**Robot vacuum cleaner with laser scanner and water tank**

**Who and why**
- Homes with hard floors, rugs, pets and long hair. Owners want daily floor care without moving furniture.
- It maps rooms by laser, vacuums, and wets a clip-on mop plate. The plate is a separate accessory.

**Business**
- 100,000 a year.
- Retail price €250; works cost at most €90 without dock.

**Size and mass**
- Passes under furniture 105 mm above the floor.
- Turns on the spot in a gap of 400 mm, soft bristles excepted.
- At most 4 kg without water.

**Performance**
- Runs 2 hours at the quiet level and cleans 100 m² on one charge.
- Fan suction of at least 2,400 Pa.
- Holds 300 ml of water and 250 ml of dust.
- Climbs 18 mm door thresholds.
- Drives safely with a full tank and no mop plate fitted.
- Notices obstacles and stairs before it comes to harm.

**Use and care**
- Dust and water are emptied and refilled without turning the robot over.
- Hair is cleared from the brushes' working parts at home; the main brush comes out without tools.

**Must fit the existing dock**
- Two sprung contacts, 72 mm apart, 55 mm behind the robot's front edge. They press upward and reach faces 8 to 12 mm above the floor.
- Parking error up to 5 mm each way.
- Supply 19 V, 1 A. The dock is found by its 38 kHz infrared beam.

**Environment and safety**
- Indoors, with dust, hair, grit and splashes from the mop.
- IEC 60335-1 and 60335-2-2, including enclosure of the lithium battery. One switch cuts every drive.

The designer's answer:

**What the brief asks of the machine**

With water the robot weighs about 3.5 + 0.3 = 3.8 kg, or 37 N. I size for three cases: a 10 degree ramp, which takes 37 × sin 10° = 6.4 N; a body lying on an 18 mm threshold; and a full tank without the mop plate.

**1. A round body that turns about its own centre**

The body is 342 mm across and its wheels stand on the centre line. A square-fronted body reaches corners better, but with its front as far out as its sides it could be only 400/√2 = 283 mm wide to turn inside 400 mm. That leaves too little room for the container between the wheels and the rear.

The top panel lies 77 mm above the floor. The scanner must look over it, so its slot runs from 79 to 87.3 mm and the turret ends at 95 mm. Three posts of 6 degrees cover 18 degrees of its wall.

**2. Dust and water in one rear drawer**

A top-loading bin would compete with the turret for the panel. One container that slides out backward serves both fillings. Dust lies in the middle and water behind and beside it. The fan fits in the right rear pocket, the pump in the left.

**3. Keeping the nose down**

Water sits 135 mm behind the axle and takes 0.3 × 9.81 × 135/120.5 = 3.3 N off the front caster. I estimate 6.7 N there when dry, so 3.4 N remains. Two sintered counterweights of about 120 g ahead of the battery supply 2.3 N of this, and a third of 0.2 kg over the caster 2.0 N. Without all three the nose would lift on a level floor, and without the third on a ramp. Moving the axle back about 18 mm would do the same, but the body would then push into a wall as it turns beside it.

**4. Wheels that follow the floor**

Fixed axles lose the floor once the body lies on a threshold. Each gear case is therefore a swinging arm, 55.2 mm long, which drops 28 degrees: 55.2 × sin 28° = 26 mm. Its spring presses the tyre down with about 7.5 N at the top and 5.5 N at the bottom. A wheel normally carries more than 10 N, so the arm rests on its upper stop and the ride height stays constant.

A brushed motor drives three spur stages, 12:48, 12:50 and 12:42, or 58:1. At 87 rpm a 66 mm tyre runs 0.3 m/s.

| Axis | Need | Available |
|---|---|---|
| Each wheel | 3.2 N × 33 mm = 0.11 N·m on the ramp | 0.2 rated, 0.5 peak |
| Roller | 1 N assumed drag × 19 mm = 0.02 N·m | 0.04 rated, 0.1 peak |
| Side brush | 0.3 N assumed drag × 95 mm = 0.03 N·m | 0.04 rated |

At peak, the last wheel mesh carries 0.5/0.0168 = 30 N. On 7.1 mm of face at module 0.8 that is 30/(7.1 × 0.8 × 0.3) = 18 MPa, under half the yield stress of moist PA6, the weaker material, at about 40 MPa; the rated torque gives 7 MPa. A 6800 ball bearing sits beside each wheel.

**5. A floating roller and one side brush**

The roller is 145 mm long and turns at 1,300 rpm, geared 6:1. Motor, gears and hood float together from 1.5 degrees down to 3 up, so the brush follows rugs without a flexible drive. The guard unclips by two tabs; the roller then slides 6 mm off its square and drops out.

One side brush reaches past the right edge and inward into the roller's path. A second would need another gearmotor, so the cost aim decides for one. The robot must keep walls on its right.

**6. Air, water and power**

Air passes the roller, dust room, mesh, pleated filter and duct to a bought 2,700 Pa fan. The pump feeds four nozzles through a welded rail.

Four 18650 cells give 14.4 V × 2.6 Ah = 37 Wh. At 18 W that lasts 2.1 hours; at 47 W, with every drive at its rating, 0.8 hours.

**7. Touch, stairs and dock**

The bumper travels 3.5 mm and works two switches turned 26 degrees outward, so frontal and side hits both count. Four cliff sensors look down. Boards behind three windows see obstacles and the dock's beam. Two plates, 9.6 mm above the floor, meet the dock's contacts.

**Making 100,000 a year**

- **Chassis, shell, battery door, switch panel:** injection-moulded PC-ABS V0, since they enclose battery and boards. Most upright walls have 0.6 degrees of draft.
- **Top panel, bumper, turret:** moulded PC-ABS. Slides form the bumper's windows and the scan slots.
- **Deck, guard, clamps, roller body, hubs, wheel covers, bumper strip, keys, duct, sensor baffles and hoods:** moulded ABS.
- **Windows, cliff lenses:** moulded PC that passes infrared.
- **Latch, bearing cap, caster roller:** moulded acetal. **Caster fork, brush core:** moulded PA6. **Fill plug:** moulded silicone. **Springs:** coiled.
- **Gear cases and covers:** moulded PA6-GF30, which grips the pressed pins. Gears are acetal and PA6.
- **Container:** clear PC, ultrasonically welded, with energy directors on the tray.
- **Tyres, side brush hub, lid seal:** TPE, overmoulded.
- **Blades, scraper, flap, gaskets, felt ring:** die-cut. **Boards:** FR4.
- **Charging plates:** stamped brass. **Caster stem:** cold-headed. **Counterweights:** sintered.
- **Bought:** scanner, fan, pump, motors, battery, bearings, switches, speaker, filter.

**Leads**

Leads run above the floor to keyed plugs on one main board. The wheel and deck leads need slack at their pivots. Plugs, ties and slack aren't in the model yet.

**Order of assembly**

1. Build the arms, roller, deck, caster, container and bumper aside.
2. Fit plates, battery socket, sensors, bumper switches, caster and counterweights to the chassis.
3. Lower in the deck and clamp it; then the wheel arms, covers and springs.
4. Add side brush motor, fan, pump and main board; slide in the container.
5. Lower the equipped shell, drive eight screws from below, and plug in its leads through two hatches.
6. Slide on the bumper, trap it with its strip, and clip on the top panel.
7. Add battery, door, roller, guard and side brush.

**Service**

Container, filter, roller and caster come out by hand. The battery needs two screws, the side brush one.

**Check against the brief**

- Height: met, 95 mm.
- Turning gap: met, 342 mm over the body and about 354 mm over the side brush's rubber arms.
- Mass: 3.5 kg estimated; to be weighed.
- Two hours: to be tested. The calculation gives 2.1 hours with new cells, which leaves little in hand; if worn cells fall short, the pack needs larger ones.
- 100 m²: 0.145 m × 0.3 m/s × 7,200 s = 313 m² before overlap and turns; to be tested.
- Suction: met by the fan's rating, 2,700 Pa; leakage to be tested.
- Dust: met, about 127 × 71 × 33 mm = 298 ml.
- Water: about 340 ml estimated to the brim, but the 300 ml mark may read a few millilitres high; to be tested.
- Threshold: to be tested. The bumper strip, at 18.2 mm, clears it by only 0.2 mm before tolerances, which must be summed; nose and caster have ramps. With the body lying on the sill, grip limits the two wheels to roughly 7 to 9 N together. The push needed is still to be worked out; if it is more, the wheel springs must be stronger.
- Full tank, no mop plate: met by estimate on a level floor, not shown up 10 degrees; ramps and hard starts are to be tested. On a level floor it stands with 3.4 N on the caster, 3.0 N at the brim. Up 10 degrees at the brim, with the centre of mass assumed 40 mm high, the slope takes off 6.5 × 40/120.5 = 2.2 N and a start at 0.3 m/s² another 3.84 × 0.3 × 40/120.5 = 0.4 N, so 0.4 N remains, which a centre of mass 6 mm higher would use up. Its height must be worked out from weighed parts, and the third weight enlarged if need be. The two counterweights ahead of the battery would by themselves fall 1.1 N short there even at a steady speed; the third, 122 mm ahead of the axle, adds 0.2 × 9.81 × 122/120.5 = 2.0 N. The controller therefore takes at least 1 second to reach 0.3 m/s, and brakes as gently in reverse.
- Obstacles and stairs: to be tested. The front cliff sensors lead the caster by 20 mm, so from 0.3 m/s the robot must brake at 2.3 m/s² or more. None looks down behind, so it may back only over floor just crossed.
- Emptying, refilling and tool-free main brush: met. To clear the side brush's shaft, the owner needs a screwdriver.
- Dock: contact positions and height met, and plates of 18 × 13 mm cover the 5 mm parking error; docking and charging to be tested.
- Dust, hair, grit and splashes: to be tested; the 6800 bearings must be ordered sealed.
- Safety standards: to be tested. The main switch cuts every drive.
- Cost: not costed; a priced parts list must be set against the €90. Brushed motors, a motor pinion and first gear shared by all three gearboxes, identical sensors and one side brush serve it.

Weak spots still open: the turret doesn't sense knocks, so a jam shows only indirectly, through the wheel encoders and the scanner; it needs a switch of its own. The scanner's laser and camera look out 14 and 12 mm beside its axis and meet the three posts aslant, each at its own bearings, so about 55 degrees of the circle are hidden until the robot turns. The guard hangs 4.5 mm above the floor, and its rib 2.1 mm, so it meets a ridge before the chassis does; forced little more than a degree past its upper stop, the deck presses its motor against the scanner's base, so the deck needs a firmer upper stop near the roller, and the threshold test must also show that the scanner takes no harm.

design.py (build123d, millimetres) builds the pieces and their assembly, and ends with product, the parts list, where each made piece names the folder of its shop programs. Its other words: bodies: what moves as one, the first standing still; joins: how the copies of a body hold; joints: a tree, each at 0 in the pose drawn; after: joints that move first; stops: copies that meet at the end of a range; couples: gears, screws, belts and cables; followers: pushed along until they touch; rolls: how it runs on the floor; springs: their two ends; cables: drawn only; order: each copy with the way it comes from, and how far; show: about six seconds of the product at work; comes_out: pulls right out; along: threaded on before the wire is fixed; bends: pressed aside as the other moves; limbs: a latch, tab or flap that bends as part of its piece; yearly: how many are made in a year; spec: the ratings, loads, sizes and flows of such a product; drives: what moves each axis; tools: tool points with their payload. Part 1 of 4:

FILE: design.py
"""Robot vacuum cleaner with laser scanner, side brush and a rear dust and water container. The front is -y, its left is +x."""

import math

from build123d import *


SIDES = (1, -1)  # left, right
WALL, INNER, THIN = 3, 2.4, 2  # floor, deck and skin; inner walls; small mouldings
DRAFT, SHUT_OFF = 0.6, 3  # the lean of moulded faces, and of those on which steel shuts on steel
VESTIGE = 0.6  # room for what is left of a gate
INNER_R, THIN_R = INNER / 2, THIN / 2  # inside corners between such walls
BLEND = 0.05  # a wall's root radius runs out this far under the face that it stands on
PILOT = {1.8: 1.4, 2.2: 1.8, 2.9: 2.4}  # cored for thread-forming screws
CLEAR = {2.2: 2.5, 2.9: 3.2}
BOSS = {2.2: 5, 2.9: 6.4}

# Side wall, rim and bumper
SKIN_R, SKIN_Z, SKIN_LEAN = 168, 27.5, 1 / 16  # the side wall at the strip's top, and its lean
RIM_R, RIM_Z, CHAMFER_Z = 162.6, 78.3, 75.5
STRIP_R, STRIP_Z, STRIP_END = 171, 21.5, -6
STRIP_IN_R, STRIP_UNDER_Z, STRIP_FLANGE_Z, STRIP_HEAD_Z, STRIP_BOSS_Z, STRIP_BOSS_D = 158.4, 18.2, 19.9, 20.2, 22, 7.4  # it clears an 18 mm threshold
BUMPER_END, BUMPER_TRAVEL, BUMPER_GUTTER_Z, BUMPER_LIP_R = 7, 3.5, 72, 152.2
BUMPER_SCREW_R, BUMPER_BOSS_Z = 163, 30
BUMPER_SCREW_BEARINGS = (15, -15, 42, -42, 84, -84)
STRIP_SLOT, STRIP_ROOT_R = 1.8, 1.8  # how far its outer holes are drawn out; the radius inside its lip
BUMPER_LUG_BEARINGS, LEDGES, LEDGE_Z = (52, 80), ((0, 9), (21, 36), (46, 52), (56, 79.8)), (20.1, 22.3)  # on each side
BUMPER_PUSH_Z, BUMPER_SPRING_X, BUMPER_SPRING_Y, BUMPER_SPIGOT_L = 38, 22.5, (-162, -131.5), 20
BUMPER_SWITCH_X, BUMPER_SWITCH_Y, BUMPER_FINGER_R = 77, -111, 2
WINDOW_W, WINDOW_H, WINDOW_Z, WINDOW_T, WINDOW_LAP = 66, 20.5, 51.8, 1.2, 2
WINDOW_BEARINGS = (0, 66.5, -66.5)

# Upper shell and top panel
SEAM_Z, SHELL_START = 19, 12.5
DECK_Z, DECK_R, SHOULDER_R, GUTTER_Z, DECK_RIB_Z = 69.8, 146, 158, (72.2, 74.6), 67
PANEL_R, PANEL_TOP = 154, 77
DISH_R, DISH_FLAT_R, DISH_DEPTH = 97, 85, 1
COLLAR_FOOT_R, COLLAR_R, COLLAR_Z = 49, 42.5, 77.6
CLIP_R, CLIP_BEARINGS = 142.5, [s * a for a in (8, 50, 106, 132) for s in SIDES]
CLIP_W, CLIP_T, CLIP_BARB, CLIP_Z = 7, 1.3, 0.75, 66
HATCH_X, HATCH_Y = (33, 63), (-106, -53)  # under the top panel
VENT_BEARING, VENT_TOP, VENT_PITCH, VENT_STEP, VENT_COLUMNS = 113.5, 62.8, 7.5, 3.6, 9
VENT_W, VENT_H, VENT_ROWS = 4.6, 4.2, {1: 7, -1: 11}
SWITCH_PANEL_U, SWITCH_PANEL_TOP, SWITCH_PLATE_R = (-47, 22), 38.8, 160.5
ROCKER_U, ROCKER_Z, SPEAKER_Z, SPEAKER_D = 6.5, 29, 53.5, 28

# Turret and keys
TURRET_Y, TURRET_R, TURRET_IN_R, HEIGHT = -24, 37.7, 35.4, 95
SCAN_SLOT, POST_ARC, CAP_R, CAP_Z = (79, 87.3), 6, 32, 93.4
GUARD_Z, TURRET_EAR_R = 62, 44
POST_BEARINGS = (-90, 30, 150)
GUARD_EARS, SCANNER_EARS = (30, 150, 210, 330), (90, 230, 310)
SCANNER_Z, SCANNER_TOP, SCANNER_MOTOR_X, BELT_Z, BELT_D, PULLEY_R, HEAD_R = 51.2, 56, -50, 58.3, 1.5, 3.5, 30.5
KEY_W, KEY_Y, KEY_GAP = 25.4, (-78.2, -70.4), 0.25
KEY_SCREWS, KEY_Z, KEY_FLEX_Z, KEY_SOCKET_Y = [(s * 13, -93) for s in SIDES], 62, (64, 65.2), -101.5

# Chassis
FLOOR_Z, FLAT_R, EDGE_R, EDGE_Z = 10, 132, 166.3, 17.5
NOSE_FOOT, NOSE_TOP, NOSE_Y = (155, 12.4), (167, 18.8), 12  # the ramp under the nose: (radius, z) about a centre behind the robot's
BLANK_X, BLANK_Y = (70, 104), (-110, -80)  # the seam where a second side brush would stand
FRONT_R, FRONT_WALL_Z, FRONT_WALL_END, LOCATOR_Z, RIB_Z, RIB_T = 154.6, 56.5, 22, 21.2, 16.5, 1.8
BRUSH_ROOF_Z, SCOOP_ROOF_Z = 14.8, 16  # of the recesses over the side brush and ahead of the guard's tabs
FRONT_SILL_Z = 25  # under the nose the floor rises all the way to the front wall, and ends below this
TOWERS = [(s * x, y) for x, y in ((65.5, -128.5), (149, 24), (124, 92)) for s in SIDES] + [(97, -103), (-84, -84.5)]
TOWER_Z = 56  # where the screw heads bear
BOARD_POSTS = [(s * x, y) for x, y in ((56, -113), (56, -82)) for s in SIDES]
BOARD_Z, BOARD_W, BOARD_Y, BOARD_CORNER, BOARD_T, SMALL_BOARD_T = 56, 146, (-128, -68), (20, 10), 1.6, 1.2
BATTERY_Y, BATTERY_Z, BATTERY_L, BATTERY_R, CELL_D = -84, 32.4, 71, 2, 18.5  # four 18650 cells in their sleeve
PLUG_AT, PLUG_ROOF_Z, SOCKET_W, SOCKET_D, SOCKET_Z = (43.2, -95.7), 34, 7, 10, (27, 41)  # the battery plugs itself in as it is pushed home
WEIGHT_AT, WEIGHT_W, WEIGHT_D, WEIGHT_Z = (39.5, -118.2), 22, 25, (20, 52)  # two counterweights balance the water
NOSE_WEIGHT_X, NOSE_WEIGHT_Y, NOSE_WEIGHT_TOP, NOSE_WEIGHT_SCREW = (24, 15), (-106, -128, -143), 51.5, (17, -111)  # a third, over the caster, holds the nose down on ramps
REAR_SOCKETS = {"roller": 35.5, "container": 42.5, "pump": 49, "panel": 57.25, "left wheel": 67.5, "scanner": -40, "fan": -52, "right wheel": -66.5}  # x on the main board
FRONT_SOCKETS = {"left eye": 43, "left front cliff": 31, "front eye": 8, "dock": -8, "right front cliff": -31, "right eye": -43}
SIDE_SOCKETS, KEY_SOCKET_X = {"power": -97, "bumper": -107, "cliff": -114}, 40  # y; power is the battery's on the left, the side brush's on the right
SENSOR_SOCKET_X, ENCODER_SOCKET_R = -1, 9.3
DOOR_W, DOOR_D, DOOR_TOP, DOOR_SCREW_X = 98, 44, 14.6, 43.5
PLATE_X, PLATE_Y, PLATE_W, PLATE_D, PLATE_T, PLATE_LEG_W, PLATE_TAB, PLATE_BEND_R = 36, -116, 22, 13, 0.4, 5, 3, 0.4
SENSOR_L, SENSOR_W, SENSOR_HOLE_X = 28, 9, 11
CLIFF_SEAT_Z, LENS_FLANGE, LENS_L, LENS_W, LENS_Z, LENS_WALL, LENS_T, CLIFF_DIODE_X = 23, 1.4, 16, 7, 15.6, 1.2, 1.2, 3.5
CLIFF_R, CLIFF_BEARING, SIDE_CLIFF_AT = 145, 15, (145.6, -4)  # the front pair leads the caster by 20 mm
EYE_BEARINGS, EYE_R, EYE_Z, EYE_H = (0, 72.5, -72.5), 153.3, 51.5, 15
EYE_DIODE_AT, EYE_RECEIVER_AT, EYE_PEG_AT, EYE_PEG_D, EYE_SOCKET_Y, EYE_HOOD_H = (7, 3.5), (5, -3), (3.4, 4.5), 1.5, -1.5, 5.4  # on a window's board

# Drive wheels; the arm's own frame has its origin on the motor's face, x toward the axle, z outward
TRACK, TYRE_D, TYRE_W, TYRE_T, TREAD_DEPTH, TREAD_BLOCKS = 218, 66, 16, 2.8, 1.4, 24
AXLE_Z, ARM_X, ARM_DROP = TYRE_D / 2, 118, 28
STAGES = ((0.5, 12, 48), (0.6, 12, 50), (0.8, 12, 42))  # module, pinion, wheel
IDLER_TEETH, ROLLER_GEAR_TEETH = 38, 18
SHIFT, BACKLASH, PRESSURE_ANGLE = 0.3, 0.16, 20  # in modules; degrees
CASE_H, COVER_T, COVER_BOSS_Z, PIN_D, PIN_TOP, PIN_GRIP = 15.5, 2.5, 12.5, 2, 17, 4.6
PIN_L, LONG_PIN_L, MOTOR_SHAFT_Z = 16, 20, 12
LOW_GEAR_Z, STEP_Z, HIGH_GEAR_Z, GEAR_GATE_AT = 2.6, 10, 15.2, (3.4, 0)
SLEEVE_R, JOURNAL_R, TRUNNION_R = 16.6, 15.5, 5
WHEEL_BEARING, WHEEL_BEARING_Z = (10, 19, 5), -3.5  # 6800
AXLE_HEX, HUB_WEB_Z = 8, -11.7
WELL_TIES = ((0, 6), (-5.8, 0), (0, -6.4))  # from each screw to the well's wall
HORN_L, HORN_W, HORN_EYE, FINGER_R, FINGER_D = 33.5, 9, 30.4, 27, 3
WELL_X, WELL_Y, WELL_TOP, WELL_CORNER = (99.2, 137), (-73.6, 35.4), 57, 3.6
WELL_SCREWS, SPRING_POST_Y, SPRING_POST_W, WHEEL_SPRING_D, DROP_SWITCH_X = ((108, -81.4), (144.5, -26), (132, 43.2)), 20, 3.8, 7, 124.3
MOTOR_D, MOTOR_BOSS, MOTOR_SHAFT, MOTOR_SCREW_Y, MOTOR_TAB_Y = 27.7, 10, 2.3, 8, 9.1  # sizes 385 and 395
WHEEL_MOTOR_L, ROLLER_MOTOR_L = 37.8, 47
ENCODER_D, ENCODER_Z, MAGNET_Z = 26, -41.8, -47.4

# Brush deck and roller
ROLLER_Y, ROLLER_Z, ROLLER_X, ROLLER_R, CORE_R, CORE_BORE = 17.5, 19, (-80, 65), 19, 10, 12.2
TUFT_D, TUFT_DEPTH, TUFT_PITCH, TUFT_TWIST, TUFTS_A_ROW = 2.2, 2.8, 5.2, 3.6, 26
BLADE_T, BLADE_FOOT_R, ROLLER_FLANGE_R = 1.5, 8.2, 11
ROLLER_SQUARE, SQUARE_CORNER, SQUARE_DEPTH = 6, 0.8, 6  # with the guard off, the roller slides off its square and drops out
HOOD_R, HOOD_X, HOOD_FOOT_Z = 20.3, (-85, 69), 6.5
ROLLER_CASE_X, ROLLER_MOTOR_RISE, ROLLER_CASE_EARS = 76, 17, ((0, 16.5), (13, 11.5))
ROLLER_BEARING, ROLLER_BEARING_Z, ROLLER_PIN_D, ROLLER_PIN_Z = (8, 12, 3.5), -4, 3, (-4.5, 7.5)  # MR128
PIVOT_Y, DECK_ARMS_X, DECK_ARM_W, DECK_ARM_T, DECK_SINK, DECK_FLOAT, CLAMP_Z, CLAMP_SCREW_Y = -45, (15, -62), 10, 3, 1.5, 3, 21.2, -54.5
MOUTH_X, MOUTH_Z, MOUTH_Y, MOUTH_LIP_Z = (-35, 20), (22.5, 36), 45, (16.5, 41)
DECK_SPRING_AT, DECK_SPRING_D, DECK_SPRING_Z = (30, ROLLER_Y), 8, 41.8
GUARD_CLIPS_X, GUARD_CLIP_W, GUARD_LEDGE, GUARD_WINDOW, GUARD_RETURN, SCRAPER_Y, CAP_W = (-50, 42), 8.5, 1.6, 1.6, 40, 35, 22.2
GUARD_TABS_X, GUARD_TAB_Y, GUARD_SCOOP_Y, GUARD_EARS_X, GUARD_EAR_Z = (-41, 42), -15, -28, (-95, 75.5), (7.5, 9.5)

# Side brush and caster
BRUSH_AT, BRUSH_R, BRUSH_ARMS, BRUSH_TIP_W, BRUSH_MOTOR_Z = (-101, -100), 95, (40.5, 160.5, 280.5), 21, 19.7
BRUSH_KNEE, BRUSH_CUFF, BRUSH_ARM_W, BRUSH_ARM_T, BRUSH_SCREW_X = (24, 12.3), (35, 6.8), 6.4, 3.8, 8.5
BRUSH_CORE_D, BRUSH_CORE_Z, BRUSH_SHAFT_L, BRUSH_SEAT_Z, BRUSH_NOTCH_W = 8.4, (6.4, 7.6, 15.3), 9.5, 8.6, 16.5
CASTER_Y, CASTER_R, CASTER_TRAIL, CASTER_ROOF_Z, CASTER_BOSS_Z = -128.5, 18.6, 8, 28, 39
CASTER_FOOT_Z, CASTER_ROOM_Y, CASTER_RAMP_Y, CASTER_RAMP = 5, -3.5, -3, 35  # the ramp ends inside the well, above the chassis' underside
CASTER_ROLLER_D, CASTER_ROLLER_W, CASTER_PLAY, CASTER_EQUATOR_Z, CASTER_RIB_PITCH = 20, 20, 0.6, 17, 9
STEM_D, STEM_HEAD, STEM_Z = 4, (6, 1.2), (22.8, 41.5)

# Container
TANK_Y, BIN_Y, BIN_X, TANK_TOP, TANK_WELD_Z, TANK_BAND_Z, TANK_RIB_X = 103, (48.5, 124), 67, 69.5, 20, 42, 104
OVERTRAVEL, DIRECTOR_W, DIRECTOR_H = 0.6, 0.6, 0.4  # past the click; the weld's energy director
SHELF_Z, FILTER_Z, OUTLET_X, OUTLET_Z, INLET_Z = 50, (52, 59), (-61, 21), (59, 65.5), (24, 36)
SHELF_INSET, FILTER_INSET, FRAME_INSET, MESH_INSET, LID_INSET, SEAL_INSET = 6, 2.7, 7.5, 6.3, 4.2, (2.1, 6)  # from the dust room's outside
SCOOP_X, SCOOP_Y, SCOOP_Z, LID_TAB_L, SEAL_T = (36, 64), 145, 58.5, 6, 0.8  # finger room under the tabs of lid and plug
TICK_X, TICK_W, TICKS_Z = 82.5, 2.6, (28.8, 34, 39, 44.3, 50.2, 57.6)
TAB_W, TAB_Z, MOP_SOCKET_AT, MOP_SOCKET, MOP_SOCKET_Z = 60, (16.3, 24.3), (114, 109.5), (10, 4), 23
RAIL_R, RAIL_W, RAIL_WALL, RAIL_END_X, NOZZLES_X = 150, 5, 1.4, -96, (-92, -36, 36, 92)
LATCH_W, LATCH_Y, LATCH_FLOOR_Z, LATCH_LEDGE_Z, LATCH_TRAVEL, LATCH_SPRING_Y = 32.4, (152, 154.2), 47.4, 54, 2.8, 148.3
FILL_AT, FILL_D, PLUG_TAB, PLUG_ANCHOR = (-80, 127), 14, (21, 25), (18, 220)  # (reach, direction)
VALVES_X, VALVE_Z, VALVE_D, DIP_Y, DIP_D, DIP_Z = (88, 100), 27.5, 8, 8.8, 4.4, (15.4, 18.5)  # to the pump and back to the rail
GASKET_T, GASKET_WEB, FOAM_T, FOAM_SQUEEZE, SMALL_SPRING_D, BIN_SWITCH_X = 5, 3.5, 3, 1, 6, 40

# Fan, duct and pump
FAN_AT, FAN_R, FAN_Z, FAN_EARS, FAN_EAR_Z, FAN_OUTLET = (-99, 69), 27.5, (16, 27, 48.5), ((21.5, 24.5), (-24, -23)), 27, (-38, -11, 11)
IMPELLER_D, IMPELLER_BLADE = 48, 16.5
DUCT_Z, SUMP_Z, DUCT_EARS = 52, 46.5, ((-75, 7.5), (14, 20), (-122.5, 70))
DUCT_PLAN = [(27, 44.9), (-72, 44.9), (-72, 87), (-118, 87), (-118, 52), (-95, 34.5), (-95, 12), (-17, 12), (-7, 24.5), (27, 24.5)]
SUMP_PLAN = [(-21, 43.9), (-80, 43.9), (-94.5, 34), (-94.5, 12.5), (-21, 12.5)]
DUCT_CORNER, GROMMET = 3.5, (4, 6, 8.6)  # bore, groove, outside
PUMP_EAR_X, PUMP_EAR_Y, PUMP_EAR_Z = 14.5, 70, 22

# Lever microswitch 13 x 6: hinge, lever length and slope, pin pitch, where a finger presses it and how high the lever then stands
LEVER_HINGE, LEVER_L, LEVER_LIFT, LEVER_SWING, SWITCH_PITCH, SWITCH_T, LEVER_PRESS = (-5.4, 5.3), 10.8, 20, 19.6, 6.5, 5.8, (2.8, 5.6)
SWITCH_BOSS_W, SWITCH_BOSS_H, SWITCH_SCREW_L = 3.9, 5.2, 10


# Sketches and features that many pieces share


def sin(degrees):
    return math.sin(math.radians(degrees))


def cos(degrees):
    return math.cos(math.radians(degrees))


def tan(degrees):
    return math.tan(math.radians(degrees))


def polar(r, degrees, about=(0, 0)):
    return about[0] + r * cos(degrees), about[1] + r * sin(degrees)


def rect(x0, x1, y0, y1, r=0):
    with BuildSketch() as sketch:
        with Locations(((x0 + x1) / 2, (y0 + y1) / 2)):
            RectangleRounded(abs(x1 - x0), abs(y1 - y0), r) if r else Rectangle(abs(x1 - x0), abs(y1 - y0))
    return sketch.sketch


def centred(w, h, r=0, at=(0, 0)):
    return rect(at[0] - w / 2, at[0] + w / 2, at[1] - h / 2, at[1] + h / 2, r)


def discs(d, places=((0, 0),)):
    with BuildSketch() as sketch:
        with Locations(*places):
            Circle(d / 2)
    return sketch.sketch


def outline(points, r=0):
    """A polygon whose corners are all rounded by r, or singly by a third number."""
    with BuildSketch() as sketch:
        Polygon(*[corner[:2] for corner in points], align=None)
        if r:
            fillet(sketch.vertices(), r)
        for x, y, radius in (corner for corner in points if len(corner) > 2):
            fillet(sketch.vertices().sort_by_distance((x, y))[0], radius)
    return sketch.sketch


def blended(*plans, r=2):
    """The plans joined, with a radius in each corner where they meet."""
    corners = [Vector(corner) for plan in plans for corner in plan.vertices()]
    with BuildSketch() as sketch:
        add(plans)
        fillet([vertex for vertex in sketch.vertices() if Vector(vertex) not in corners], r)
    return sketch.sketch


def slot(w, h, at=(0, 0)):
    with BuildSketch() as sketch:
        with Locations(at):
            SlotOverall(w, h)
    return sketch.sketch


def hexagon(across):
    with BuildSketch() as sketch:
        RegularPolygon(across / 2, 6, major_radius=False)
    return sketch.sketch


def wrap(circles, grow=0):
    """The outline of a band drawn taut round circles (x, y, r), which are listed anticlockwise."""
    pairs = list(zip(circles, circles[1:] + circles[:1]))
    ways = [math.degrees(math.atan2(b[1] - a[1], b[0] - a[0]) - math.acos((a[2] - b[2]) / math.dist(a[:2], b[:2]))) for a, b in pairs]
    with BuildSketch() as sketch:
        with BuildLine():
            for (a, b), before, way in zip(pairs, ways[-1:] + ways, ways):
                ThreePointArc(*(polar(a[2] + grow, before + (way - before) % 360 * k / 2, a) for k in range(3)))
                Line(polar(a[2] + grow, way, a), polar(b[2] + grow, way, b))
        make_face()
    return sketch.sketch


def prism(sketch, z0, z1, angle=DRAFT, r=0):
    """The sketch, laid at z0 and extruded to z1; its sides lean in toward z1 by the draft angle, and r rounds its edges there."""
    solids = []
    for face in sketch.faces():
        with BuildPart() as one:
            extrude(face.moved(Pos(0, 0, z0)), abs(z1 - z0), dir=(0, 0, z1 - z0))
            if angle:
                draft([f for f in one.faces() if abs(f.normal_at().Z) < 0.5], Plane((0, 0, z0), z_dir=(0, 0, z1 - z0)), angle)
            if r:
                fillet(one.edges().group_by(Axis.Z)[-(z1 > z0)], r)
        solids += one.solids()
    return Part(solids)


def turned(profile, arc=360):
    """A profile of (radius, z), revolved about z."""
    with BuildPart() as solid:
        revolve(Plane.XZ * outline(profile), Axis.Z, arc)
    return solid.part


def pad(sketch, z0, z1, angle=DRAFT, r=0):
    add(prism(sketch, z0, z1, angle, r))


def pocket(sketch, z0, z1, angle=DRAFT, r=0):
    add(prism(sketch, z0, z1, angle, r), mode=Mode.SUBTRACT)


def round_corners(r, *places):
    """A fillet along the edge at each of these places, and on along those that continue it."""
    fillet([min(edges(), key=lambda edge: edge.distance_to(place)) for place in places], r)


def level_roots(plan, z, way, r):
    """The radius round the foot of what stands (way 1) on a level face at z, or hangs from it, on this plan."""
    with BuildPart() as roots:
        pad(offset(plan.faces(), r + 0.4, mode=Mode.PRIVATE), z - way * BLEND, z - way * 0.5, 0)
        pad(plan, z - way * 0.3, z + way * (r + 0.2), 0)
        fillet(roots.edges(Select.NEW), r)
    return roots.part


def holes(d, places, z0, z1):
    pocket(discs(d, places), z0, z1, 0)


def lead_in(d, places, z, way):
    """A chamfer of 0.3 at the mouth of holes that run up (way 1) or down from z."""
    pocket(discs(d + 0.6, places), z, z + 0.6 * way, 30)


def bosses(screw, places, foot, top, floor):
    """Screw bosses from foot to top, cored back to floor."""
    pad(discs(BOSS[screw] + 2 * abs(top - foot) * tan(DRAFT), places), foot, top)
    pocket(discs(PILOT[screw], places), top, floor, 0.5)


def deck_spring_spigot(root, way):
    pad(discs(DECK_SPRING_D - 1.4, [DECK_SPRING_AT]), root, root + 5 * way, 8)
    pocket(discs(DECK_SPRING_D - 5, [DECK_SPRING_AT]), root + 5 * way, root)


def switch_seat(z, way, side=1):
    """A pin for one hole of a microswitch, which lies above (way 1) or below z, and a pilot for the screw in the other."""
    pad(discs(1.9, [(-side * SWITCH_PITCH / 2, 0)]), z, z + 3 * way, 0)
    holes(PILOT[1.8], [(side * SWITCH_PITCH / 2, 0)], z, z - SWITCH_BOSS_H * way)


def facing(bearing):
    """A frame that looks out from the robot's axis, bearing degrees from the front toward its left: x across, y up, z outward."""
    return Rot(0, 0, bearing) * Plane.XZ.location


def skin_r(z, inset=0):
    return SKIN_R - (z - SKIN_Z) * SKIN_LEAN - inset


def skin(inset=0, z0=5, z1=80):
    return turned([(0, z0), (skin_r(z0, inset), z0), (skin_r(z1, inset), z1), (0, z1)])


def ground(rise=0):
    """All that lies under the robot's underside."""
    slope = (EDGE_Z - FLOOR_Z) / (EDGE_R - FLAT_R)
    return turned([(0, 0), (180, 0), (180, FLOOR_Z + rise + (180 - FLAT_R) * slope), (FLAT_R, FLOOR_Z + rise), (0, FLOOR_Z + rise)])


def underside(rise=0):
    """The same with the steeper ramp under the nose, which runs out toward the sides."""
    (r0, z0), (r1, z1) = NOSE_FOOT, NOSE_TOP
    toe = r0 - (r1 - r0)
    nose = turned([(toe, 0), (r1 + 10, 0), (r1 + 10, z1 + rise), (r1, z1 + rise), (toe, 2 * z0 - z1 + rise)], 160)
    return ground(rise) + Pos(0, NOSE_Y) * Rot(0, 0, 190) * nose


def beyond(y, way, z):
    """All that lies behind (way 1) or ahead of (way -1) y, with draft above and below z."""
    with BuildPart() as solid:
        add(Plane.YZ * prism(outline([(y, z), (y - way * 90 * tan(DRAFT), z + 90), (way * 200, z + 90), (way * 200, z - 90), (y - way * 90 * tan(DRAFT), z - 90)]), -200, 200, 0))
    return solid.part


# Places that follow from the sizes

FLOOR_TOP, DECK_TOP, PANEL_Z = FLOOR_Z + WALL, DECK_Z + WALL, PANEL_TOP - WALL
SHAFTS_X = [sum(m * (pinion + wheel) / 2 for m, pinion, wheel in STAGES[:k]) for k in range(4)]  # motor, first gear, second gear, axle
ARM_L = SHAFTS_X[3]
ARMS = [Plane((s * ARM_X, -ARM_L, AXLE_Z), x_dir=(0, 1, 0), z_dir=(s, 0, 0)).location for s in SIDES]
ARM_ROOM = [(0, 0, 11), (41, -13.5, 5), (ARM_L + 14, -13.5, 5), (ARM_L + 14, 13.5, 5), (41, 13.5, 5)]
ARM_SCREWS = [(-8.4, 0), (ARM_L + 15, -14.5), (ARM_L + 15, 14.5)]
ARM_PINS = [(x, 0) for x in SHAFTS_X[1:3]]
HORN_LEAN = ARM_DROP / 2
HORN_X = ARM_X + CASE_H + COVER_T / 2
SPRING_Z = AXLE_Z + HORN_EYE * cos(HORN_LEAN)
WHEEL_SPRING_Y = (-ARM_L - HORN_EYE * sin(HORN_LEAN) + HORN_W / 2 / cos(HORN_LEAN) + 0.9, SPRING_POST_Y - 2.2)
DROP_SWITCH_Y = -ARM_L + FINGER_R * sin(HORN_LEAN) + FINGER_D / 2 + LEVER_PRESS[1]
TYRE_Z = TRACK / 2 - ARM_X

IDLER_X = SHAFTS_X[1] + STAGES[1][0] * (STAGES[1][1] + IDLER_TEETH) / 2
DRIVE_L = IDLER_X + STAGES[1][0] * (IDLER_TEETH + ROLLER_GEAR_TEETH) / 2
DRIVE_RUN = math.sqrt(DRIVE_L**2 - ROLLER_MOTOR_RISE**2)
DRIVE = Plane((ROLLER_CASE_X, ROLLER_Y - DRIVE_RUN, ROLLER_Z + ROLLER_MOTOR_RISE), x_dir=(0, DRIVE_RUN, -ROLLER_MOTOR_RISE), z_dir=(1, 0, 0)).location
DRIVE_ROOM = [(0, 0, 11), (SHAFTS_X[1], 0, 13.2), (IDLER_X, 0, 13), (DRIVE_L + 10.3, 0, 3.9), (IDLER_X, 0, 13), (SHAFTS_X[1], 0, 13.2)]
DRIVE_SCREWS = [(-8.4, 0), (DRIVE_L + 10.3, 0)]
DRIVE_PINS = [(SHAFTS_X[1], 0), (IDLER_X, 0)]
DRIVE_EARS = [(DRIVE_L + x, y) for x, y in ROLLER_CASE_EARS]
ROLLER = Plane((0, ROLLER_Y, ROLLER_Z), x_dir=DRIVE.x_axis.direction, z_dir=(1, 0, 0)).location  # z along the roller
TUFT_STATIONS = [k - (TUFTS_A_ROW - 1) / 2 for k in range(TUFTS_A_ROW)]
TUFTS = [(sum(ROLLER_X) / 2 + (k + stagger) * TUFT_PITCH, row + (abs(k) - TUFTS_A_ROW / 4) * TUFT_TWIST) for row, stagger in ((0, -0.25), (180, 0.25)) for k in TUFT_STATIONS]
HOOD_Y = (ROLLER_Y - HOOD_R - THIN, ROLLER_Y + HOOD_R + THIN)
BULKHEADS = (BIN_X + 0.4, HOOD_Y[0] - 6, HOOD_Y[1] + 5.2)  # x beside the container, y ahead of the brush deck and behind it

TURRET = (0, TURRET_Y)
GUARD_SCREWS = [polar(TURRET_EAR_R, a, TURRET) for a in GUARD_EARS]
SCANNER_SCREWS = [polar(TURRET_EAR_R, a, TURRET) for a in SCANNER_EARS]
BUMPER_SCREWS = [polar(BUMPER_SCREW_R, a - 90) for a in BUMPER_SCREW_BEARINGS]
LEDGE_R = skin_r(LEDGE_Z[1], WALL) - BUMPER_TRAVEL
BUMPER_SWITCH_TURN = BUMPER_LUG_BEARINGS[0] / 2  # half way between a hit from ahead and one from the side
BUMPER_SWITCH_SEATS = [Location((s * BUMPER_SWITCH_X, BUMPER_SWITCH_Y), (0, 0, s * BUMPER_SWITCH_TURN)) for s in SIDES]
BUMPER_FINGERS = [(seat * Pos(s * LEVER_PRESS[0], -LEVER_PRESS[1] - BUMPER_TRAVEL - BUMPER_FINGER_R, BUMPER_PUSH_Z)).position for s, seat in zip(SIDES, BUMPER_SWITCH_SEATS)]
WEIGHTS = [(s * WEIGHT_AT[0], WEIGHT_AT[1]) for s in SIDES]
NOSE_WEIGHT_SCREWS = [(s * NOSE_WEIGHT_SCREW[0], NOSE_WEIGHT_SCREW[1]) for s in SIDES]
NOSE_WEIGHT_Z = (CASTER_ROOF_Z + INNER, NOSE_WEIGHT_TOP)  # it rests on the roof of the caster's well
CLIFFS = [Rot(0, 0, s * CLIFF_BEARING) * Pos(0, -CLIFF_R) for s in SIDES] + [Location((s * SIDE_CLIFF_AT[0], SIDE_CLIFF_AT[1]), (0, 0, 90)) for s in SIDES]
EYE_DIODES, EYE_RECEIVERS, EYE_PEGS = ([(s * x, y) for s in SIDES] for x, y in (EYE_DIODE_AT, EYE_RECEIVER_AT, EYE_PEG_AT))
SENSOR_HOLES = [(s * SENSOR_HOLE_X, 0) for s in SIDES]
WELL_BOSSES = [(s * x, y) for s in SIDES for x, y in WELL_SCREWS]
DOOR_SCREWS = [(s * DOOR_SCREW_X, BATTERY_Y) for s in SIDES]
FAN_SCREWS = [(FAN_AT[0] + x, FAN_AT[1] + y) for x, y in FAN_EARS]
BRUSH_SCREWS = [(BRUSH_AT[0] + s * BRUSH_SCREW_X, BRUSH_AT[1]) for s in SIDES]
BIN_FRONT = Pos(0, BIN_Y[0], TANK_WELD_Z) * Rot(90 - DRAFT, 0, 0) * Pos(0, -TANK_WELD_Z)  # on the container's front wall: x across, y up, z ahead
PUMP_X = sum(VALVES_X) / 2
PUMP_EARS = [(PUMP_X + s * PUMP_EAR_X, PUMP_EAR_Y) for s in SIDES]
RAIL_FEED = (VALVES_X[1], TANK_Y + DIP_Y)
NOZZLES = [(x, math.sqrt(RAIL_R**2 - x**2)) for x in NOZZLES_X]
BIN_SWITCH_Z, BIN_LEVER_PRESSED = 58.2, 16
BIN_SWITCH_Y = BIN_Y[0] + (BIN_SWITCH_Z - TANK_WELD_Z) * tan(DRAFT) - LEVER_HINGE[1] - LEVER_L * sin(LEVER_LIFT - BIN_LEVER_PRESSED) - 0.15
LID_Z = TANK_TOP - THIN


# The skin


def window_cut(bearing, grow):
    """A window's outline on the skin, sunk along the nearest axis, on which the mould's slide leaves."""
    out, skew = Vector(*polar(1, 90 * round(bearing / 90) - 90)), WINDOW_T * sin(90 * round(bearing / 90) - bearing)
    blank = facing(bearing) * prism(slot(WINDOW_W + 2 * grow + abs(skew), WINDOW_H + 2 * grow, (skew / 2, WINDOW_Z)), 155, 175, 0) & skin()
    with BuildPart() as cut:
        extrude(blank.faces().filter_by(GeomType.CONE)[0].moved(Pos(out)), 7, dir=-out)
    return cut.part


def make_bumper():
    inner, foot = lambda z: skin_r(z, WALL), STRIP_Z + STRIP_ROOT_R
    with BuildPart() as bumper:
        add(turned([(skin_r(STRIP_Z, STRIP_ROOT_R), STRIP_Z), (skin_r(foot), foot), (skin_r(CHAMFER_Z), CHAMFER_Z), (RIM_R, RIM_Z), (RIM_R - 1, RIM_Z), (161.3, 74), (160.7, 72.6),
                    (159.4, BUMPER_GUTTER_Z), (BUMPER_LIP_R, BUMPER_GUTTER_Z), (BUMPER_LIP_R, DECK_Z + 0.4), (inner(DECK_Z), DECK_Z), (inner(STRIP_Z), STRIP_Z)]))
        add(beyond(BUMPER_END, 1, STRIP_Z), mode=Mode.SUBTRACT)
        add(beyond(-SKIN_R, -1, foot), mode=Mode.SUBTRACT)  # a flat behind the strip's lip leaves room for the gate's vestige
        with Locations(Plane.XZ.location):  # its ends open toward the rear, for the mould
            pocket(outline([(s * (inner(z) - 0.15), z) for s in SIDES for z in (STRIP_Z - 1, DECK_Z - 0.05)[::s]]), BUMPER_END + 1, -BUMPER_END - 1, -1)
        with BuildPart():  # all that stands on the inside of the wall
            with Locations(*[Rot(0, 0, a) for a in BUMPER_SCREW_BEARINGS]):
                pad(rect(-2.6, 2.6, -BUMPER_SCREW_R - 8, -BUMPER_SCREW_R + 2.6, 2.4), BUMPER_BOSS_Z, STRIP_BOSS_Z)
            spigots, seat = [(s * BUMPER_SPRING_X, BUMPER_PUSH_Z) for s in SIDES], -BUMPER_SPRING_Y[0]
            with Locations(facing(0)):
                pad(discs(SMALL_SPRING_D + 1, spigots), SKIN_R, seat)
                pad(discs(SMALL_SPRING_D - 0.74, spigots), seat, seat - 2, 0)  # grips the spring's end coil
                pad(discs(SMALL_SPRING_D - 1.1, spigots), seat - 2, seat - BUMPER_SPIGOT_L)  # guides it past its middle
                pocket(discs(2.4, spigots), seat - BUMPER_SPIGOT_L, seat)
                for tip in BUMPER_FINGERS:  # fingers for the switches
                    pad(discs(2 * BUMPER_FINGER_R - 0.1, [(tip.X, tip.Z)]), -tip.Y, 148, -1)
            with Locations(*BUMPER_FINGERS):
                Sphere(BUMPER_FINGER_R)
            add(skin(WALL / 2), mode=Mode.INTERSECT)
        pocket(discs(PILOT[2.2], BUMPER_SCREWS), STRIP_BOSS_Z, BUMPER_BOSS_Z, 0.5)
        for bearing in WINDOW_BEARINGS:
            add(window_cut(bearing, 0.1) - skin(WINDOW_T), mode=Mode.SUBTRACT)
            add(window_cut(bearing, -WINDOW_LAP), mode=Mode.SUBTRACT)
    return bumper.part


def make_window():
    with BuildPart() as window:
        with Locations(facing(0)):
            pad(slot(WINDOW_W, WINDOW_H, (0, WINDOW_Z)), 155, 175, 0)
        add(skin(), mode=Mode.INTERSECT)
        add(skin(WINDOW_T), mode=Mode.SUBTRACT)
    return window.part


def strip_seats(d):
    """Round at the two front screws, and drawn out along the strip at the others, as far as the two mouldings scatter."""
    at = (0, -BUMPER_SCREW_R)
    return Sketch([Rot(0, 0, a) * (discs(d, [at]) if a in BUMPER_SCREW_BEARINGS[:2] else slot(d + STRIP_SLOT, d, at)) for a in BUMPER_SCREW_BEARINGS])


def make_bumper_strip():
    seat = skin_r(STRIP_Z) + 0.1
    with BuildPart() as strip:
        add(turned([(STRIP_IN_R, STRIP_UNDER_Z), (165, STRIP_UNDER_Z + 0.1), (168.4, 19.6), (168.6, STRIP_Z), (STRIP_R, STRIP_Z), (STRIP_R - 0.2, SKIN_Z - 0.4), (STRIP_R - 0.6, SKIN_Z),
                    (seat + 0.1, SKIN_Z), (seat, STRIP_Z, STRIP_ROOT_R), (165.9, STRIP_Z), (165.7, STRIP_FLANGE_Z), (STRIP_IN_R, STRIP_FLANGE_Z)]))
        add(beyond(STRIP_END, 1, STRIP_Z), mode=Mode.SUBTRACT)
        for side in SIDES:  # lugs; the front pair rests in a V of the chassis, which centres the bumper and lets it give way sideways
            with Locations(*[Rot(0, 0, side * a) for a in BUMPER_LUG_BEARINGS]):
                pad(rect(0, side * RIB_T, -166.5, -STRIP_IN_R - 0.1), STRIP_FLANGE_Z - 0.5, STRIP_Z, 0)
            pocket(well_outline(side, INNER + BUMPER_TRAVEL + 0.4), FLOOR_Z, STRIP_FLANGE_Z, 0)  # clears the wheel well's corner
        pad(strip_seats(STRIP_BOSS_D), STRIP_FLANGE_Z - 0.5, STRIP_Z, 0)
        pad(strip_seats(BOSS[2.2]), STRIP_Z, STRIP_BOSS_Z, 0)
        pocket(strip_seats(4.7), 16, STRIP_HEAD_Z)
        pocket(strip_seats(CLEAR[2.2]), STRIP_HEAD_Z, STRIP_BOSS_Z, 0)
    return strip.part


def vent_holes(side):
    """Seen along x, on which the mould's slide leaves; on the wall they are evenly spaced."""
    with BuildSketch() as vent:
        for row in range(VENT_ROWS[side]):
            count, z = VENT_COLUMNS - (row + (side < 0)) % 2, VENT_TOP - row * VENT_STEP
            for column in range(count):
                bearing = VENT_BEARING + math.degrees((column - (count - 1) / 2) * VENT_PITCH / skin_r(z))
                y, half = -skin_r(z) * cos(bearing), VENT_W / 2 * sin(bearing)
                Polygon((y + half, z), (y, z + VENT_H / 2), (y - half, z), (y, z - VENT_H / 2), align=None)
    return vent.sketch


def switch_panel_outline(grow=0):
    (u0, u1), lean = SWITCH_PANEL_U, 0.5
    return outline([(u0 - grow - lean, 10), (u1 + grow + lean, 10), (u1 + grow, SWITCH_PANEL_TOP + grow), (u0 - grow, SWITCH_PANEL_TOP + grow)], 2.5 + grow)


def gutter_profile():
    """From the side wall over the rim and through the gutter to the deck."""
    top = GUTTER_Z[1]
    return [(skin_r(CHAMFER_Z), CHAMFER_Z), (RIM_R, RIM_Z), (RIM_R - 1, RIM_Z), (161.2, 76.4), (160.5, 75.2), (159.2, top), (DECK_R, top), (DECK_R - 0.1, DECK_TOP)]


def clip_places():
    """Each barb looks along the axis that is nearest to its bearing."""
    return [Location(polar(CLIP_R, a - 90), (0, 0, 90 * round(a / 90) - 90)) for a in CLIP_BEARINGS]


def shell_fittings():
    """Ribs, bosses, clip frames and fingers under the deck."""
    with BuildPart() as fittings:
        for r, y in ((128, 10), (106, -45)):
            pad((discs(2 * r + RIB_T) - discs(2 * r - RIB_T)) & rect(-r - 2, r + 2, -r - 2, y), DECK_Z, DECK_RIB_Z, 0)
        with Locations(*[Rot(0, 0, s * a) for a in (24, 42) for s in SIDES]):
            pad(rect(-RIB_T / 2, RIB_T / 2, -DECK_R, -62), DECK_Z, DECK_RIB_Z, 0)
        for screw, places in ((2.9, [*SCANNER_SCREWS, *DUCT_EARS, *TOWERS[-2:]]), (2.2, GUARD_SCREWS + KEY_SCREWS)):
            add(level_roots(discs(BOSS[screw], places), DECK_Z, -1, INNER_R))
        bosses(2.9, TOWERS, GUTTER_Z[0], TOWER_Z + INNER, DECK_Z)
        bosses(2.9, SCANNER_SCREWS, DECK_Z, SCANNER_TOP, DECK_Z)
        bosses(2.9, DUCT_EARS, DECK_Z, DUCT_Z + THIN, DECK_Z)
        bosses(2.2, GUARD_SCREWS, DECK_Z, GUARD_Z + THIN, DECK_Z)
        bosses(2.2, KEY_SCREWS, DECK_Z, KEY_FLEX_Z[1], DECK_Z)
        with Locations(*clip_places()):
            pad(rect(-4.6, 1.7, -CLIP_W / 2 - 1.9, CLIP_W / 2 + 1.9, 1), DECK_Z, CLIP_Z)
        with Locations(*[Rot(0, 0, a) * Pos(s * 10, -EYE_R - 1.2) for a in EYE_BEARINGS for s in SIDES]):
            pad(centred(RIB_T, 4.4), DECK_Z, EYE_Z + EYE_H / 2 + 0.1)
        with Locations((BIN_SWITCH_X, BIN_SWITCH_Y)):
            pad(centred(12, SWITCH_BOSS_W, 1), DECK_Z, BIN_SWITCH_Z + SWITCH_T)
            switch_seat(BIN_SWITCH_Z + SWITCH_T, -1)
        pad(rect(-10, 10, LATCH_Y[1] + 0.1, LATCH_Y[1] + 2.1), GUTTER_Z[0], DECK_Z, 0)  # the latch's catch
        for side in SIDES:  # its hook rides on these ribs from the rear wall to the catch, and clicks only there
            pad(rect(side * 2, side * (2 + RIB_T), LATCH_Y[1] + 1, skin_r(DECK_Z, WALL - 1)), DECK_Z, GUTTER_Z[1] - 1, -DRAFT)
        deck_spring_spigot(DECK_Z, -1)
    return fittings.part


def make_upper_shell():
    inner = lambda z: skin_r(z, WALL)
    under, shoulder_z = GUTTER_Z[0], DECK_Z - INNER
    with BuildPart() as shell:
        add(turned([(skin_r(SEAM_Z), SEAM_Z), *gutter_profile(), (DECK_R - 1, DECK_TOP), (DECK_R - 1, DECK_Z), (DECK_R + INNER, DECK_Z), (DECK_R + INNER + 0.1, under), (160.3, under),
                    (161, 73.4, 0.6), (inner(73.4), 73.4, 0.7), (inner(SEAM_Z), SEAM_Z)]))  # rear wall, rim and gutter
        add(beyond(SHELL_START, -1, DECK_Z), mode=Mode.SUBTRACT)
        pocket(rect(-150, 150, TANK_Y - OVERTRAVEL - 0.2, 200), SEAM_Z, DECK_Z)  # the container's opening
        with BuildPart():  # the gutter's end walls
            add(turned([(skin_r(DECK_Z), DECK_Z), *gutter_profile(), (DECK_R - 0.1, DECK_Z)]))
            add(beyond(SHELL_START, -1, DECK_Z), mode=Mode.SUBTRACT)
            pocket(rect(-200, 200, SHELL_START + THIN, 200), DECK_Z, 80)
        with BuildPart():  # the shoulder that the bumper's lip slides on
            add(turned([(DECK_R - 1, DECK_Z), (DECK_R - 1, DECK_TOP), (DECK_R + 2.2, DECK_TOP), (DECK_R + 2.3, DECK_Z), (SHOULDER_R, DECK_Z), (SHOULDER_R - 0.1, 58),
                        (SHOULDER_R - 2.1, 58), (SHOULDER_R - 2.3, shoulder_z, INNER_R), (DECK_R, shoulder_z), (DECK_R - 0.1, DECK_Z)]))
            add(beyond(SHELL_START + 1, 1, DECK_Z), mode=Mode.SUBTRACT)
        pad(discs(2 * DECK_R - 1), DECK_Z, DECK_TOP, 0)
        pad(discs(252) - discs(247), DECK_TOP, PANEL_Z, 0)  # carries the panel
        add(shell_fittings())
        holes(2 * TURRET_R + 1.4, [TURRET], DECK_Z, DECK_TOP)
        pocket(rect(-KEY_W - 1, KEY_W + 1, KEY_Y[0] - 1, KEY_Y[1] + 1, 1), DECK_RIB_Z, DECK_TOP, 0)
        for side in SIDES:  # the shell's leads are plugged in and stowed through these hatches, before the top panel goes on
            pocket(rect(*(side * x for x in HATCH_X), *HATCH_Y, 4), DECK_RIB_Z, DECK_TOP, 0)
        holes(PILOT[2.2] - 0.1, GUARD_SCREWS + KEY_SCREWS, DECK_Z, DECK_Z + 1.2)
        with Locations(*clip_places()):
            pocket(rect(-3, 0.1, -CLIP_W / 2 - 0.3, CLIP_W / 2 + 0.3), PANEL_Z, CLIP_Z)
        with Locations(facing(VENT_BEARING)):
            pocket(switch_panel_outline(0.1), 152, 172, 0)
        for side in SIDES:
            add(Plane.YZ * prism(vent_holes(side), side * 120, side * 172, 0) - skin(WALL + 0.5), mode=Mode.SUBTRACT)
    return shell.part


def make_top_panel():
    low, hole_r, seat = PANEL_TOP - DISH_DEPTH, TURRET_R + 0.9, GUTTER_Z[1]
    with BuildPart() as panel:
        with Locations(TURRET):
            add(turned([(hole_r, low - WALL), (DISH_FLAT_R + 1, low - WALL), (DISH_R + 1, PANEL_Z), (200, PANEL_Z), (200, PANEL_TOP), (DISH_R, PANEL_TOP), (DISH_FLAT_R, low),
                        (COLLAR_FOOT_R, low), (COLLAR_R + 2.5, low + 0.6), (COLLAR_R, COLLAR_Z), (hole_r, low - 0.6)]))
        add(turned([(0, 70), (DECK_R - 0.4, 70), (DECK_R - 0.4, seat), (PANEL_R, seat), (PANEL_R, PANEL_TOP - 0.5), (PANEL_R - 0.5, PANEL_TOP), (PANEL_R - 0.5, 80), (0, 80)]), mode=Mode.INTERSECT)
        pocket(key_outline(1, KEY_GAP) + key_outline(-1, KEY_GAP) + rect(-1, 1, KEY_Y[0] - KEY_GAP, KEY_Y[1] + KEY_GAP), low - WALL, COLLAR_Z, 0)
        with Locations(*clip_places()):
            add(clip(PANEL_Z, CLIP_Z - 0.05))
    return panel.part

def clip(root, catch, ramp=0, width=CLIP_W, taper=DRAFT):
    """A snap arm from z = root with its barb toward +x, which holds at z = catch; with a ramp it lets go when it is pulled."""
    way = math.copysign(1, catch - root)
    crest, lean = catch + ramp * way, abs(catch - root) * tan(DRAFT)
    tip = crest + 3 * way
    with BuildPart() as arm:
        with Locations(Plane.XZ.location):
            pad(outline([(-CLIP_T - lean, root), (-lean, root), (0, catch), (CLIP_BARB, crest), (CLIP_BARB, crest + 0.6 * way), (-0.4, tip), (-CLIP_T + 0.05, tip)]), -width, width, 0)
        add(prism(centred(10, width), root, tip, taper), mode=Mode.INTERSECT)
    return arm.part


def key_outline(side, grow=0):
    with BuildSketch() as key:
        add(rect(side * (0.2 - min(grow, 0.1)), side * (KEY_W + grow), KEY_Y[0] - grow, KEY_Y[1] + grow))
        fillet(key.vertices().group_by(Axis.Y)[-1].sort_by(Axis.X)[-(side > 0)], 4.5 + grow)
    return key.sketch


def make_keys():
    top, (z0, z1), anchor_y = PANEL_TOP - DISH_DEPTH + 0.1, KEY_FLEX_Z, KEY_SCREWS[0][1]
    with BuildPart() as keys:
        pad(centred(38, 6.4, 2, (0, anchor_y)), z1, KEY_Z)
        holes(CLEAR[2.2], KEY_SCREWS, KEY_Z, z1)
        for side in SIDES:
            pad(key_outline(side, 0.1) - rect(-0.45, 0.45, -100, 0), z0, top)
            for x in (7, 17):  # flexures
                pad(rect(side * (x - 1), side * (x + 1), anchor_y, KEY_Y[0] + 0.5), z0, z1, 0)
            for x0, x1 in ((1.8, 12.2), (13.8, KEY_W - 3)):  # cored, with a web that presses the switch
                pocket(rect(side * x0, side * x1, KEY_Y[0] + 1.3, KEY_Y[1] - 1.3, 1), z0, top - 1.6, r=0.8)
            pad(centred(1.6, 3, at=(side * KEY_SCREWS[0][0], sum(KEY_Y) / 2)), z0, z0 - 0.2, 0)
    return keys.part


def make_turret_guard():
    z0, z1 = SCAN_SLOT
    with BuildPart() as guard:
        add(turned([(TURRET_IN_R + 0.3, GUARD_Z), (TURRET_R + 0.4, GUARD_Z), (TURRET_R + 0.4, GUARD_Z + THIN), (TURRET_R + 0.2, z0 - 1.2), (TURRET_R - 0.7, z0), (TURRET_R - 0.7, z1),
                    (TURRET_R, z1), (TURRET_R - 1.2, CAP_Z + 0.1), (TURRET_R - 2, CAP_Z + 0.8), (CAP_R + 0.3, HEIGHT - 0.5), (CAP_R + 0.3, CAP_Z), (CAP_R - 2, CAP_Z), (CAP_R - 2, CAP_Z - 1.3),
                    (TURRET_IN_R - 0.4, CAP_Z - 1.3)]))
        with BuildPart(mode=Mode.PRIVATE) as opening:
            add(turned([(CAP_R + 1, z0), (TURRET_R + 3, z0), (TURRET_R + 3, z1), (CAP_R + 1, z1)], 120 - POST_ARC))
            fillet(opening.edges().filter_by(GeomType.LINE).filter_by(Axis.Z, reverse=True), 2)
        with Locations(*[Rot(0, 0, a + POST_ARC / 2) for a in POST_BEARINGS]):
            add(opening.part, mode=Mode.SUBTRACT)
        with Locations(*[Rot(0, 0, a) for a in POST_BEARINGS]):  # a rib behind each post takes knocks
            pad(rect(HEAD_R + 1.2, TURRET_R - 1.4, -1.4, 1.4), CAP_Z - 1.3, GUARD_Z + THIN)
        with Locations(*[Rot(0, 0, a) for a in GUARD_EARS]):
            pad(rect(TURRET_R - 1.5, TURRET_EAR_R + 3.5, -5, 5, 1.5), GUARD_Z, GUARD_Z + THIN, 0)
            holes(CLEAR[2.2], [(TURRET_EAR_R, 0)], GUARD_Z, GUARD_Z + THIN)
    return guard.part


def make_turret_cap():
    with BuildPart() as cap:
        add(turned([(0, CAP_Z), (CAP_R - 3.4, CAP_Z), (CAP_R - 3.3, CAP_Z - 1), (CAP_R - 2.1, CAP_Z - 1), (CAP_R - 2.1, CAP_Z), (CAP_R, CAP_Z), (CAP_R, HEIGHT - 0.4), (CAP_R - 4.5, HEIGHT), (0, HEIGHT)]))
    return cap.part


def make_switch_panel():
    """In the frame of the left vent. It carries the rocker switch, and the speaker behind the vent."""
    local, back, rocker, neck = facing(VENT_BEARING).inverse(), SWITCH_PLATE_R - THIN, (ROCKER_U, ROCKER_Z), SWITCH_PANEL_TOP - 1
    with BuildPart() as panel:
        pad(switch_panel_outline(0.1) & rect(-60, 60, SEAM_Z, 60), 155, 172)
        add(local * skin(WALL + 0.3), mode=Mode.SUBTRACT)
        with BuildPart():  # the flange that is welded to the shell, and the speaker's plate
            pad((switch_panel_outline(2.4) - switch_panel_outline(-1.6)) & rect(-60, 60, SEAM_Z + 3, 60), 166, 150)
            add(local * skin(WALL + 1.5), mode=Mode.SUBTRACT)
            with BuildPart():
                with Locations(Plane.YZ.location):
                    pad(outline([(neck + 0.1, back), (SPEAKER_Z + 15.8, back), (SPEAKER_Z + 15.8, SWITCH_PLATE_R), (neck + 3.6, SWITCH_PLATE_R), (neck + 3.5, 166), (neck, 166)]), -17, 17, 0)
                add(prism(rect(-16.2, 16.2, 0, 100), 166, back), mode=Mode.INTERSECT)
            add(local * skin(WALL), mode=Mode.INTERSECT)
        pad(centred(25, 18.8, 1, rocker), 167, back)
        pad(discs(SPEAKER_D + 3, [(0, SPEAKER_Z)]) - discs(SPEAKER_D + 0.2, [(0, SPEAKER_Z)]), back, back - 1.5, 1)
        add(local * skin(), mode=Mode.INTERSECT)
        holes(SPEAKER_D - 4.4, [(0, SPEAKER_Z)], back, SWITCH_PLATE_R)
        pocket(centred(21.8, 15.6, 0.5, rocker), 170, SWITCH_PLATE_R)
        pocket(centred(19.2, 13, at=rocker), back, SWITCH_PLATE_R, 0)  # the standard cut-out of a 21 x 15 rocker
    return panel.part


# Chassis


def brush_recess(t):
    foot, seat = FLOOR_Z - 1, BRUSH_MOTOR_Z - INNER
    return Pos(BRUSH_AT) * turned([(0, foot), (38.5 + 2 * t, foot), (27 + t / 3, BRUSH_ROOF_Z + t), (12.6 + t, BRUSH_ROOF_Z + t), (12.4 + t, seat + t), (0, seat + t)])


def battery_bay(grow):
    return centred(BATTERY_L + 1.4 + 2 * grow, 2 * CELL_D + 1.4 + 2 * grow, BATTERY_R + grow, (0, BATTERY_Y))


def chassis_hollows(share=0):
    """What is open from below: battery bay and plug pocket, caster well, the side brush's recess, finger room at the guard and the screw towers. share 1 gives their outsides."""
    t, foot = share * INNER, FLOOR_Z - 1
    r = INNER_R + t
    return [prism(centred(DOOR_W + 0.6 + 2 * t, DOOR_D + 0.6 + 2 * t, 4 + t, (0, BATTERY_Y)), foot, DOOR_TOP + t),
            prism(battery_bay(t), foot, BATTERY_Z + CELL_D + t, r=r),
            prism(rect(BATTERY_L / 2 - 2, PLUG_AT[0] + 5.2 + t, PLUG_AT[1] - 6.5 - t, PLUG_AT[1] + 6.5 + t, 0.5 + t), foot, PLUG_ROOF_Z + t),
            prism(discs(2 * (CASTER_R + 1.2 + t), [(0, CASTER_Y)]), foot, CASTER_ROOF_Z + t, r=r),
            brush_recess(t),
            *[prism(rect(x - 10 - t, x + 10 + t, GUARD_SCOOP_Y - t, HOOD_Y[0] - 5.4 - t / 4), foot, SCOOP_ROOF_Z + t) for x in GUARD_TABS_X],
            prism(discs(7.4 + 2 * share * THIN, TOWERS), foot, TOWER_Z + t),
            prism(discs(5.2 + 2 * share * THIN, BOARD_POSTS), foot, BOARD_Z - 12 + share * THIN)]


def well_outline(side, grow=0):
    return rect(side * (WELL_X[0] - grow), side * (WELL_X[1] + grow), WELL_Y[0] - grow, WELL_Y[1] + grow, WELL_CORNER + grow)


def journal_seats(side):
    with Locations(ARMS[side < 0]):
        pocket(discs(2 * JOURNAL_R + 0.4), -17, -23, 0)
        pocket(discs(2 * TRUNNION_R + 0.4), 17, 22, 0)


def strip_room():
    return Rot(0, 0, 180) * turned([(FRONT_R - 0.15, FLOOR_Z), (180, FLOOR_Z), (180, SEAM_Z), (FRONT_R + 0.05, SEAM_Z)], 180)


def ledges(z0, z1, root=FRONT_R - 1):
    """The strip hooks under them, its lugs rest on their ends, and their edge stops the bumper from whichever side it is hit."""
    profile = [(root, z0), (LEDGE_R, z0), (LEDGE_R, z1), (root, z1)]
    return [Rot(0, 0, min(s * start, s * end) - 90) * turned(profile, end - start) for start, end in LEDGES for s in SIDES]


def floor_plate():
    return underside(WALL) & (prism(discs(2 * skin_r(SEAM_Z, 0.7)), 5, SEAM_Z, 0) + prism(discs(2 * FRONT_R - 2), 5, FRONT_SILL_Z, 0))


def rooted(wall, floor):
    """The wall with a radius round its foot, on a patch of the floor that it stands on."""
    box, reach = wall.bounding_box(), INNER_R + 0.8
    with BuildPart() as foot:
        add(Pos(0, 0, -BLEND) * floor & prism(rect(box.min.X - reach, box.max.X + reach, box.min.Y - reach, box.max.Y + reach), FLOOR_Z - 2, box.max.Z, 0))
        add(wall)
        fillet(foot.edges(Select.NEW), INNER_R)
    return foot.part


def front_ring(grow=0):
    return turned([(FRONT_R + grow + r, z) for r, z in ((-WALL, FLOOR_Z), (0.3, FLOOR_Z), (-0.2, FRONT_WALL_Z), (0.5 - WALL, FRONT_WALL_Z))])


def front_wall():
    """It stands behind the bumper, with grooves for the boards behind the windows."""
    sill = EYE_Z - EYE_H / 2
    with BuildPart() as wall:
        add(front_ring())
        add(beyond(FRONT_WALL_END, 1, FLOOR_Z), mode=Mode.SUBTRACT)
        with Locations(*[Rot(0, 0, a) * Pos(0, -EYE_R) for a in EYE_BEARINGS]):
            for side in SIDES:
                pad(centred(5.2, 5.2, at=(side * SENSOR_L / 2, 0.4)), FLOOR_Z, FRONT_WALL_Z)
            pocket(centred(SENSOR_L + 0.5, SMALL_BOARD_T + 0.4) + centred(SENSOR_L - 4, 10), FRONT_WALL_Z, sill)
        add([strip_room(), *ledges(SEAM_Z, LEDGE_Z[0], FRONT_R + 0.05)], mode=Mode.SUBTRACT)
        for side, tip in zip(SIDES, BUMPER_FINGERS):  # notches for the springs, the switch fingers and the wheel covers
            pocket(centred(12.4, 30, at=(side * BUMPER_SPRING_X, -FRONT_R)), FRONT_WALL_Z, BUMPER_PUSH_Z - 6)
            pocket(centred(12, 30, at=(tip.X, -130)), FRONT_WALL_Z, BUMPER_PUSH_Z - 4)
            pocket(rect(side * 125, side * (WELL_X[1] + INNER + 0.7), WELL_Y[0] - 10, 0), FRONT_WALL_Z, AXLE_Z)
        add(ledges(*LEDGE_Z))
        fillet(wall.edges(Select.NEW).filter_by_position(Axis.Z, LEDGE_Z[1] - 0.1, LEDGE_Z[1] + 0.1), THIN_R)
    return wall.part


def container_bay(side, mouth_x):
    """The wall beside the container, with the stop behind it and a lower one that runs up to the brush deck's mouth."""
    (x, _, rear), stop = BULKHEADS, TANK_Y - OVERTRAVEL
    end = outline([(side * u, v) for u, v in ((x, stop - 2.7), (126, stop - 2.7), (126, stop + 1), (x + 3, stop + 1), (x, stop - 2))[::side]])
    plan = blended(rect(side * mouth_x, side * (x + 3.2), rear, rear + INNER), rect(side * x, side * (x + 3.2), rear, stop - 2), end)
    with BuildPart() as bay:
        add(rooted(prism(plan, FLOOR_Z, 65), floor_plate()))
        pocket(rect(0, side * (x + 6), rear - 2, rear + 6), 65, SHELF_Z)
    return bay.part


def bulkheads():
    """The walls from the battery's bay to the wheel wells, and those ahead of the brush deck."""
    front, battery, floor = BULKHEADS[1], battery_bay(INNER - BLEND), floor_plate()
    ribs = [rect(u - INNER / 2, u + INNER / 2, BATTERY_Y, front - 1) for u in (-24, -14, -4)]
    walls = [(blended(battery, rect(-WELL_X[0], WELL_X[0], WELL_Y[0] - 2, WELL_Y[0] + 1)), 49),
             (blended(battery, *ribs, rect(DECK_ARMS_X[1] + 6, DECK_ARMS_X[0] - 6, front - WALL, front)), 36),
             (blended(rect(-WELL_X[0], DECK_ARMS_X[1] - 6, front - WALL, front), rect(-WELL_X[0], INNER - BLEND - WELL_X[0], front - 7, front + 4)), 36)]
    return [rooted(prism(plan, FLOOR_Z, top), floor) for plan, top in walls]
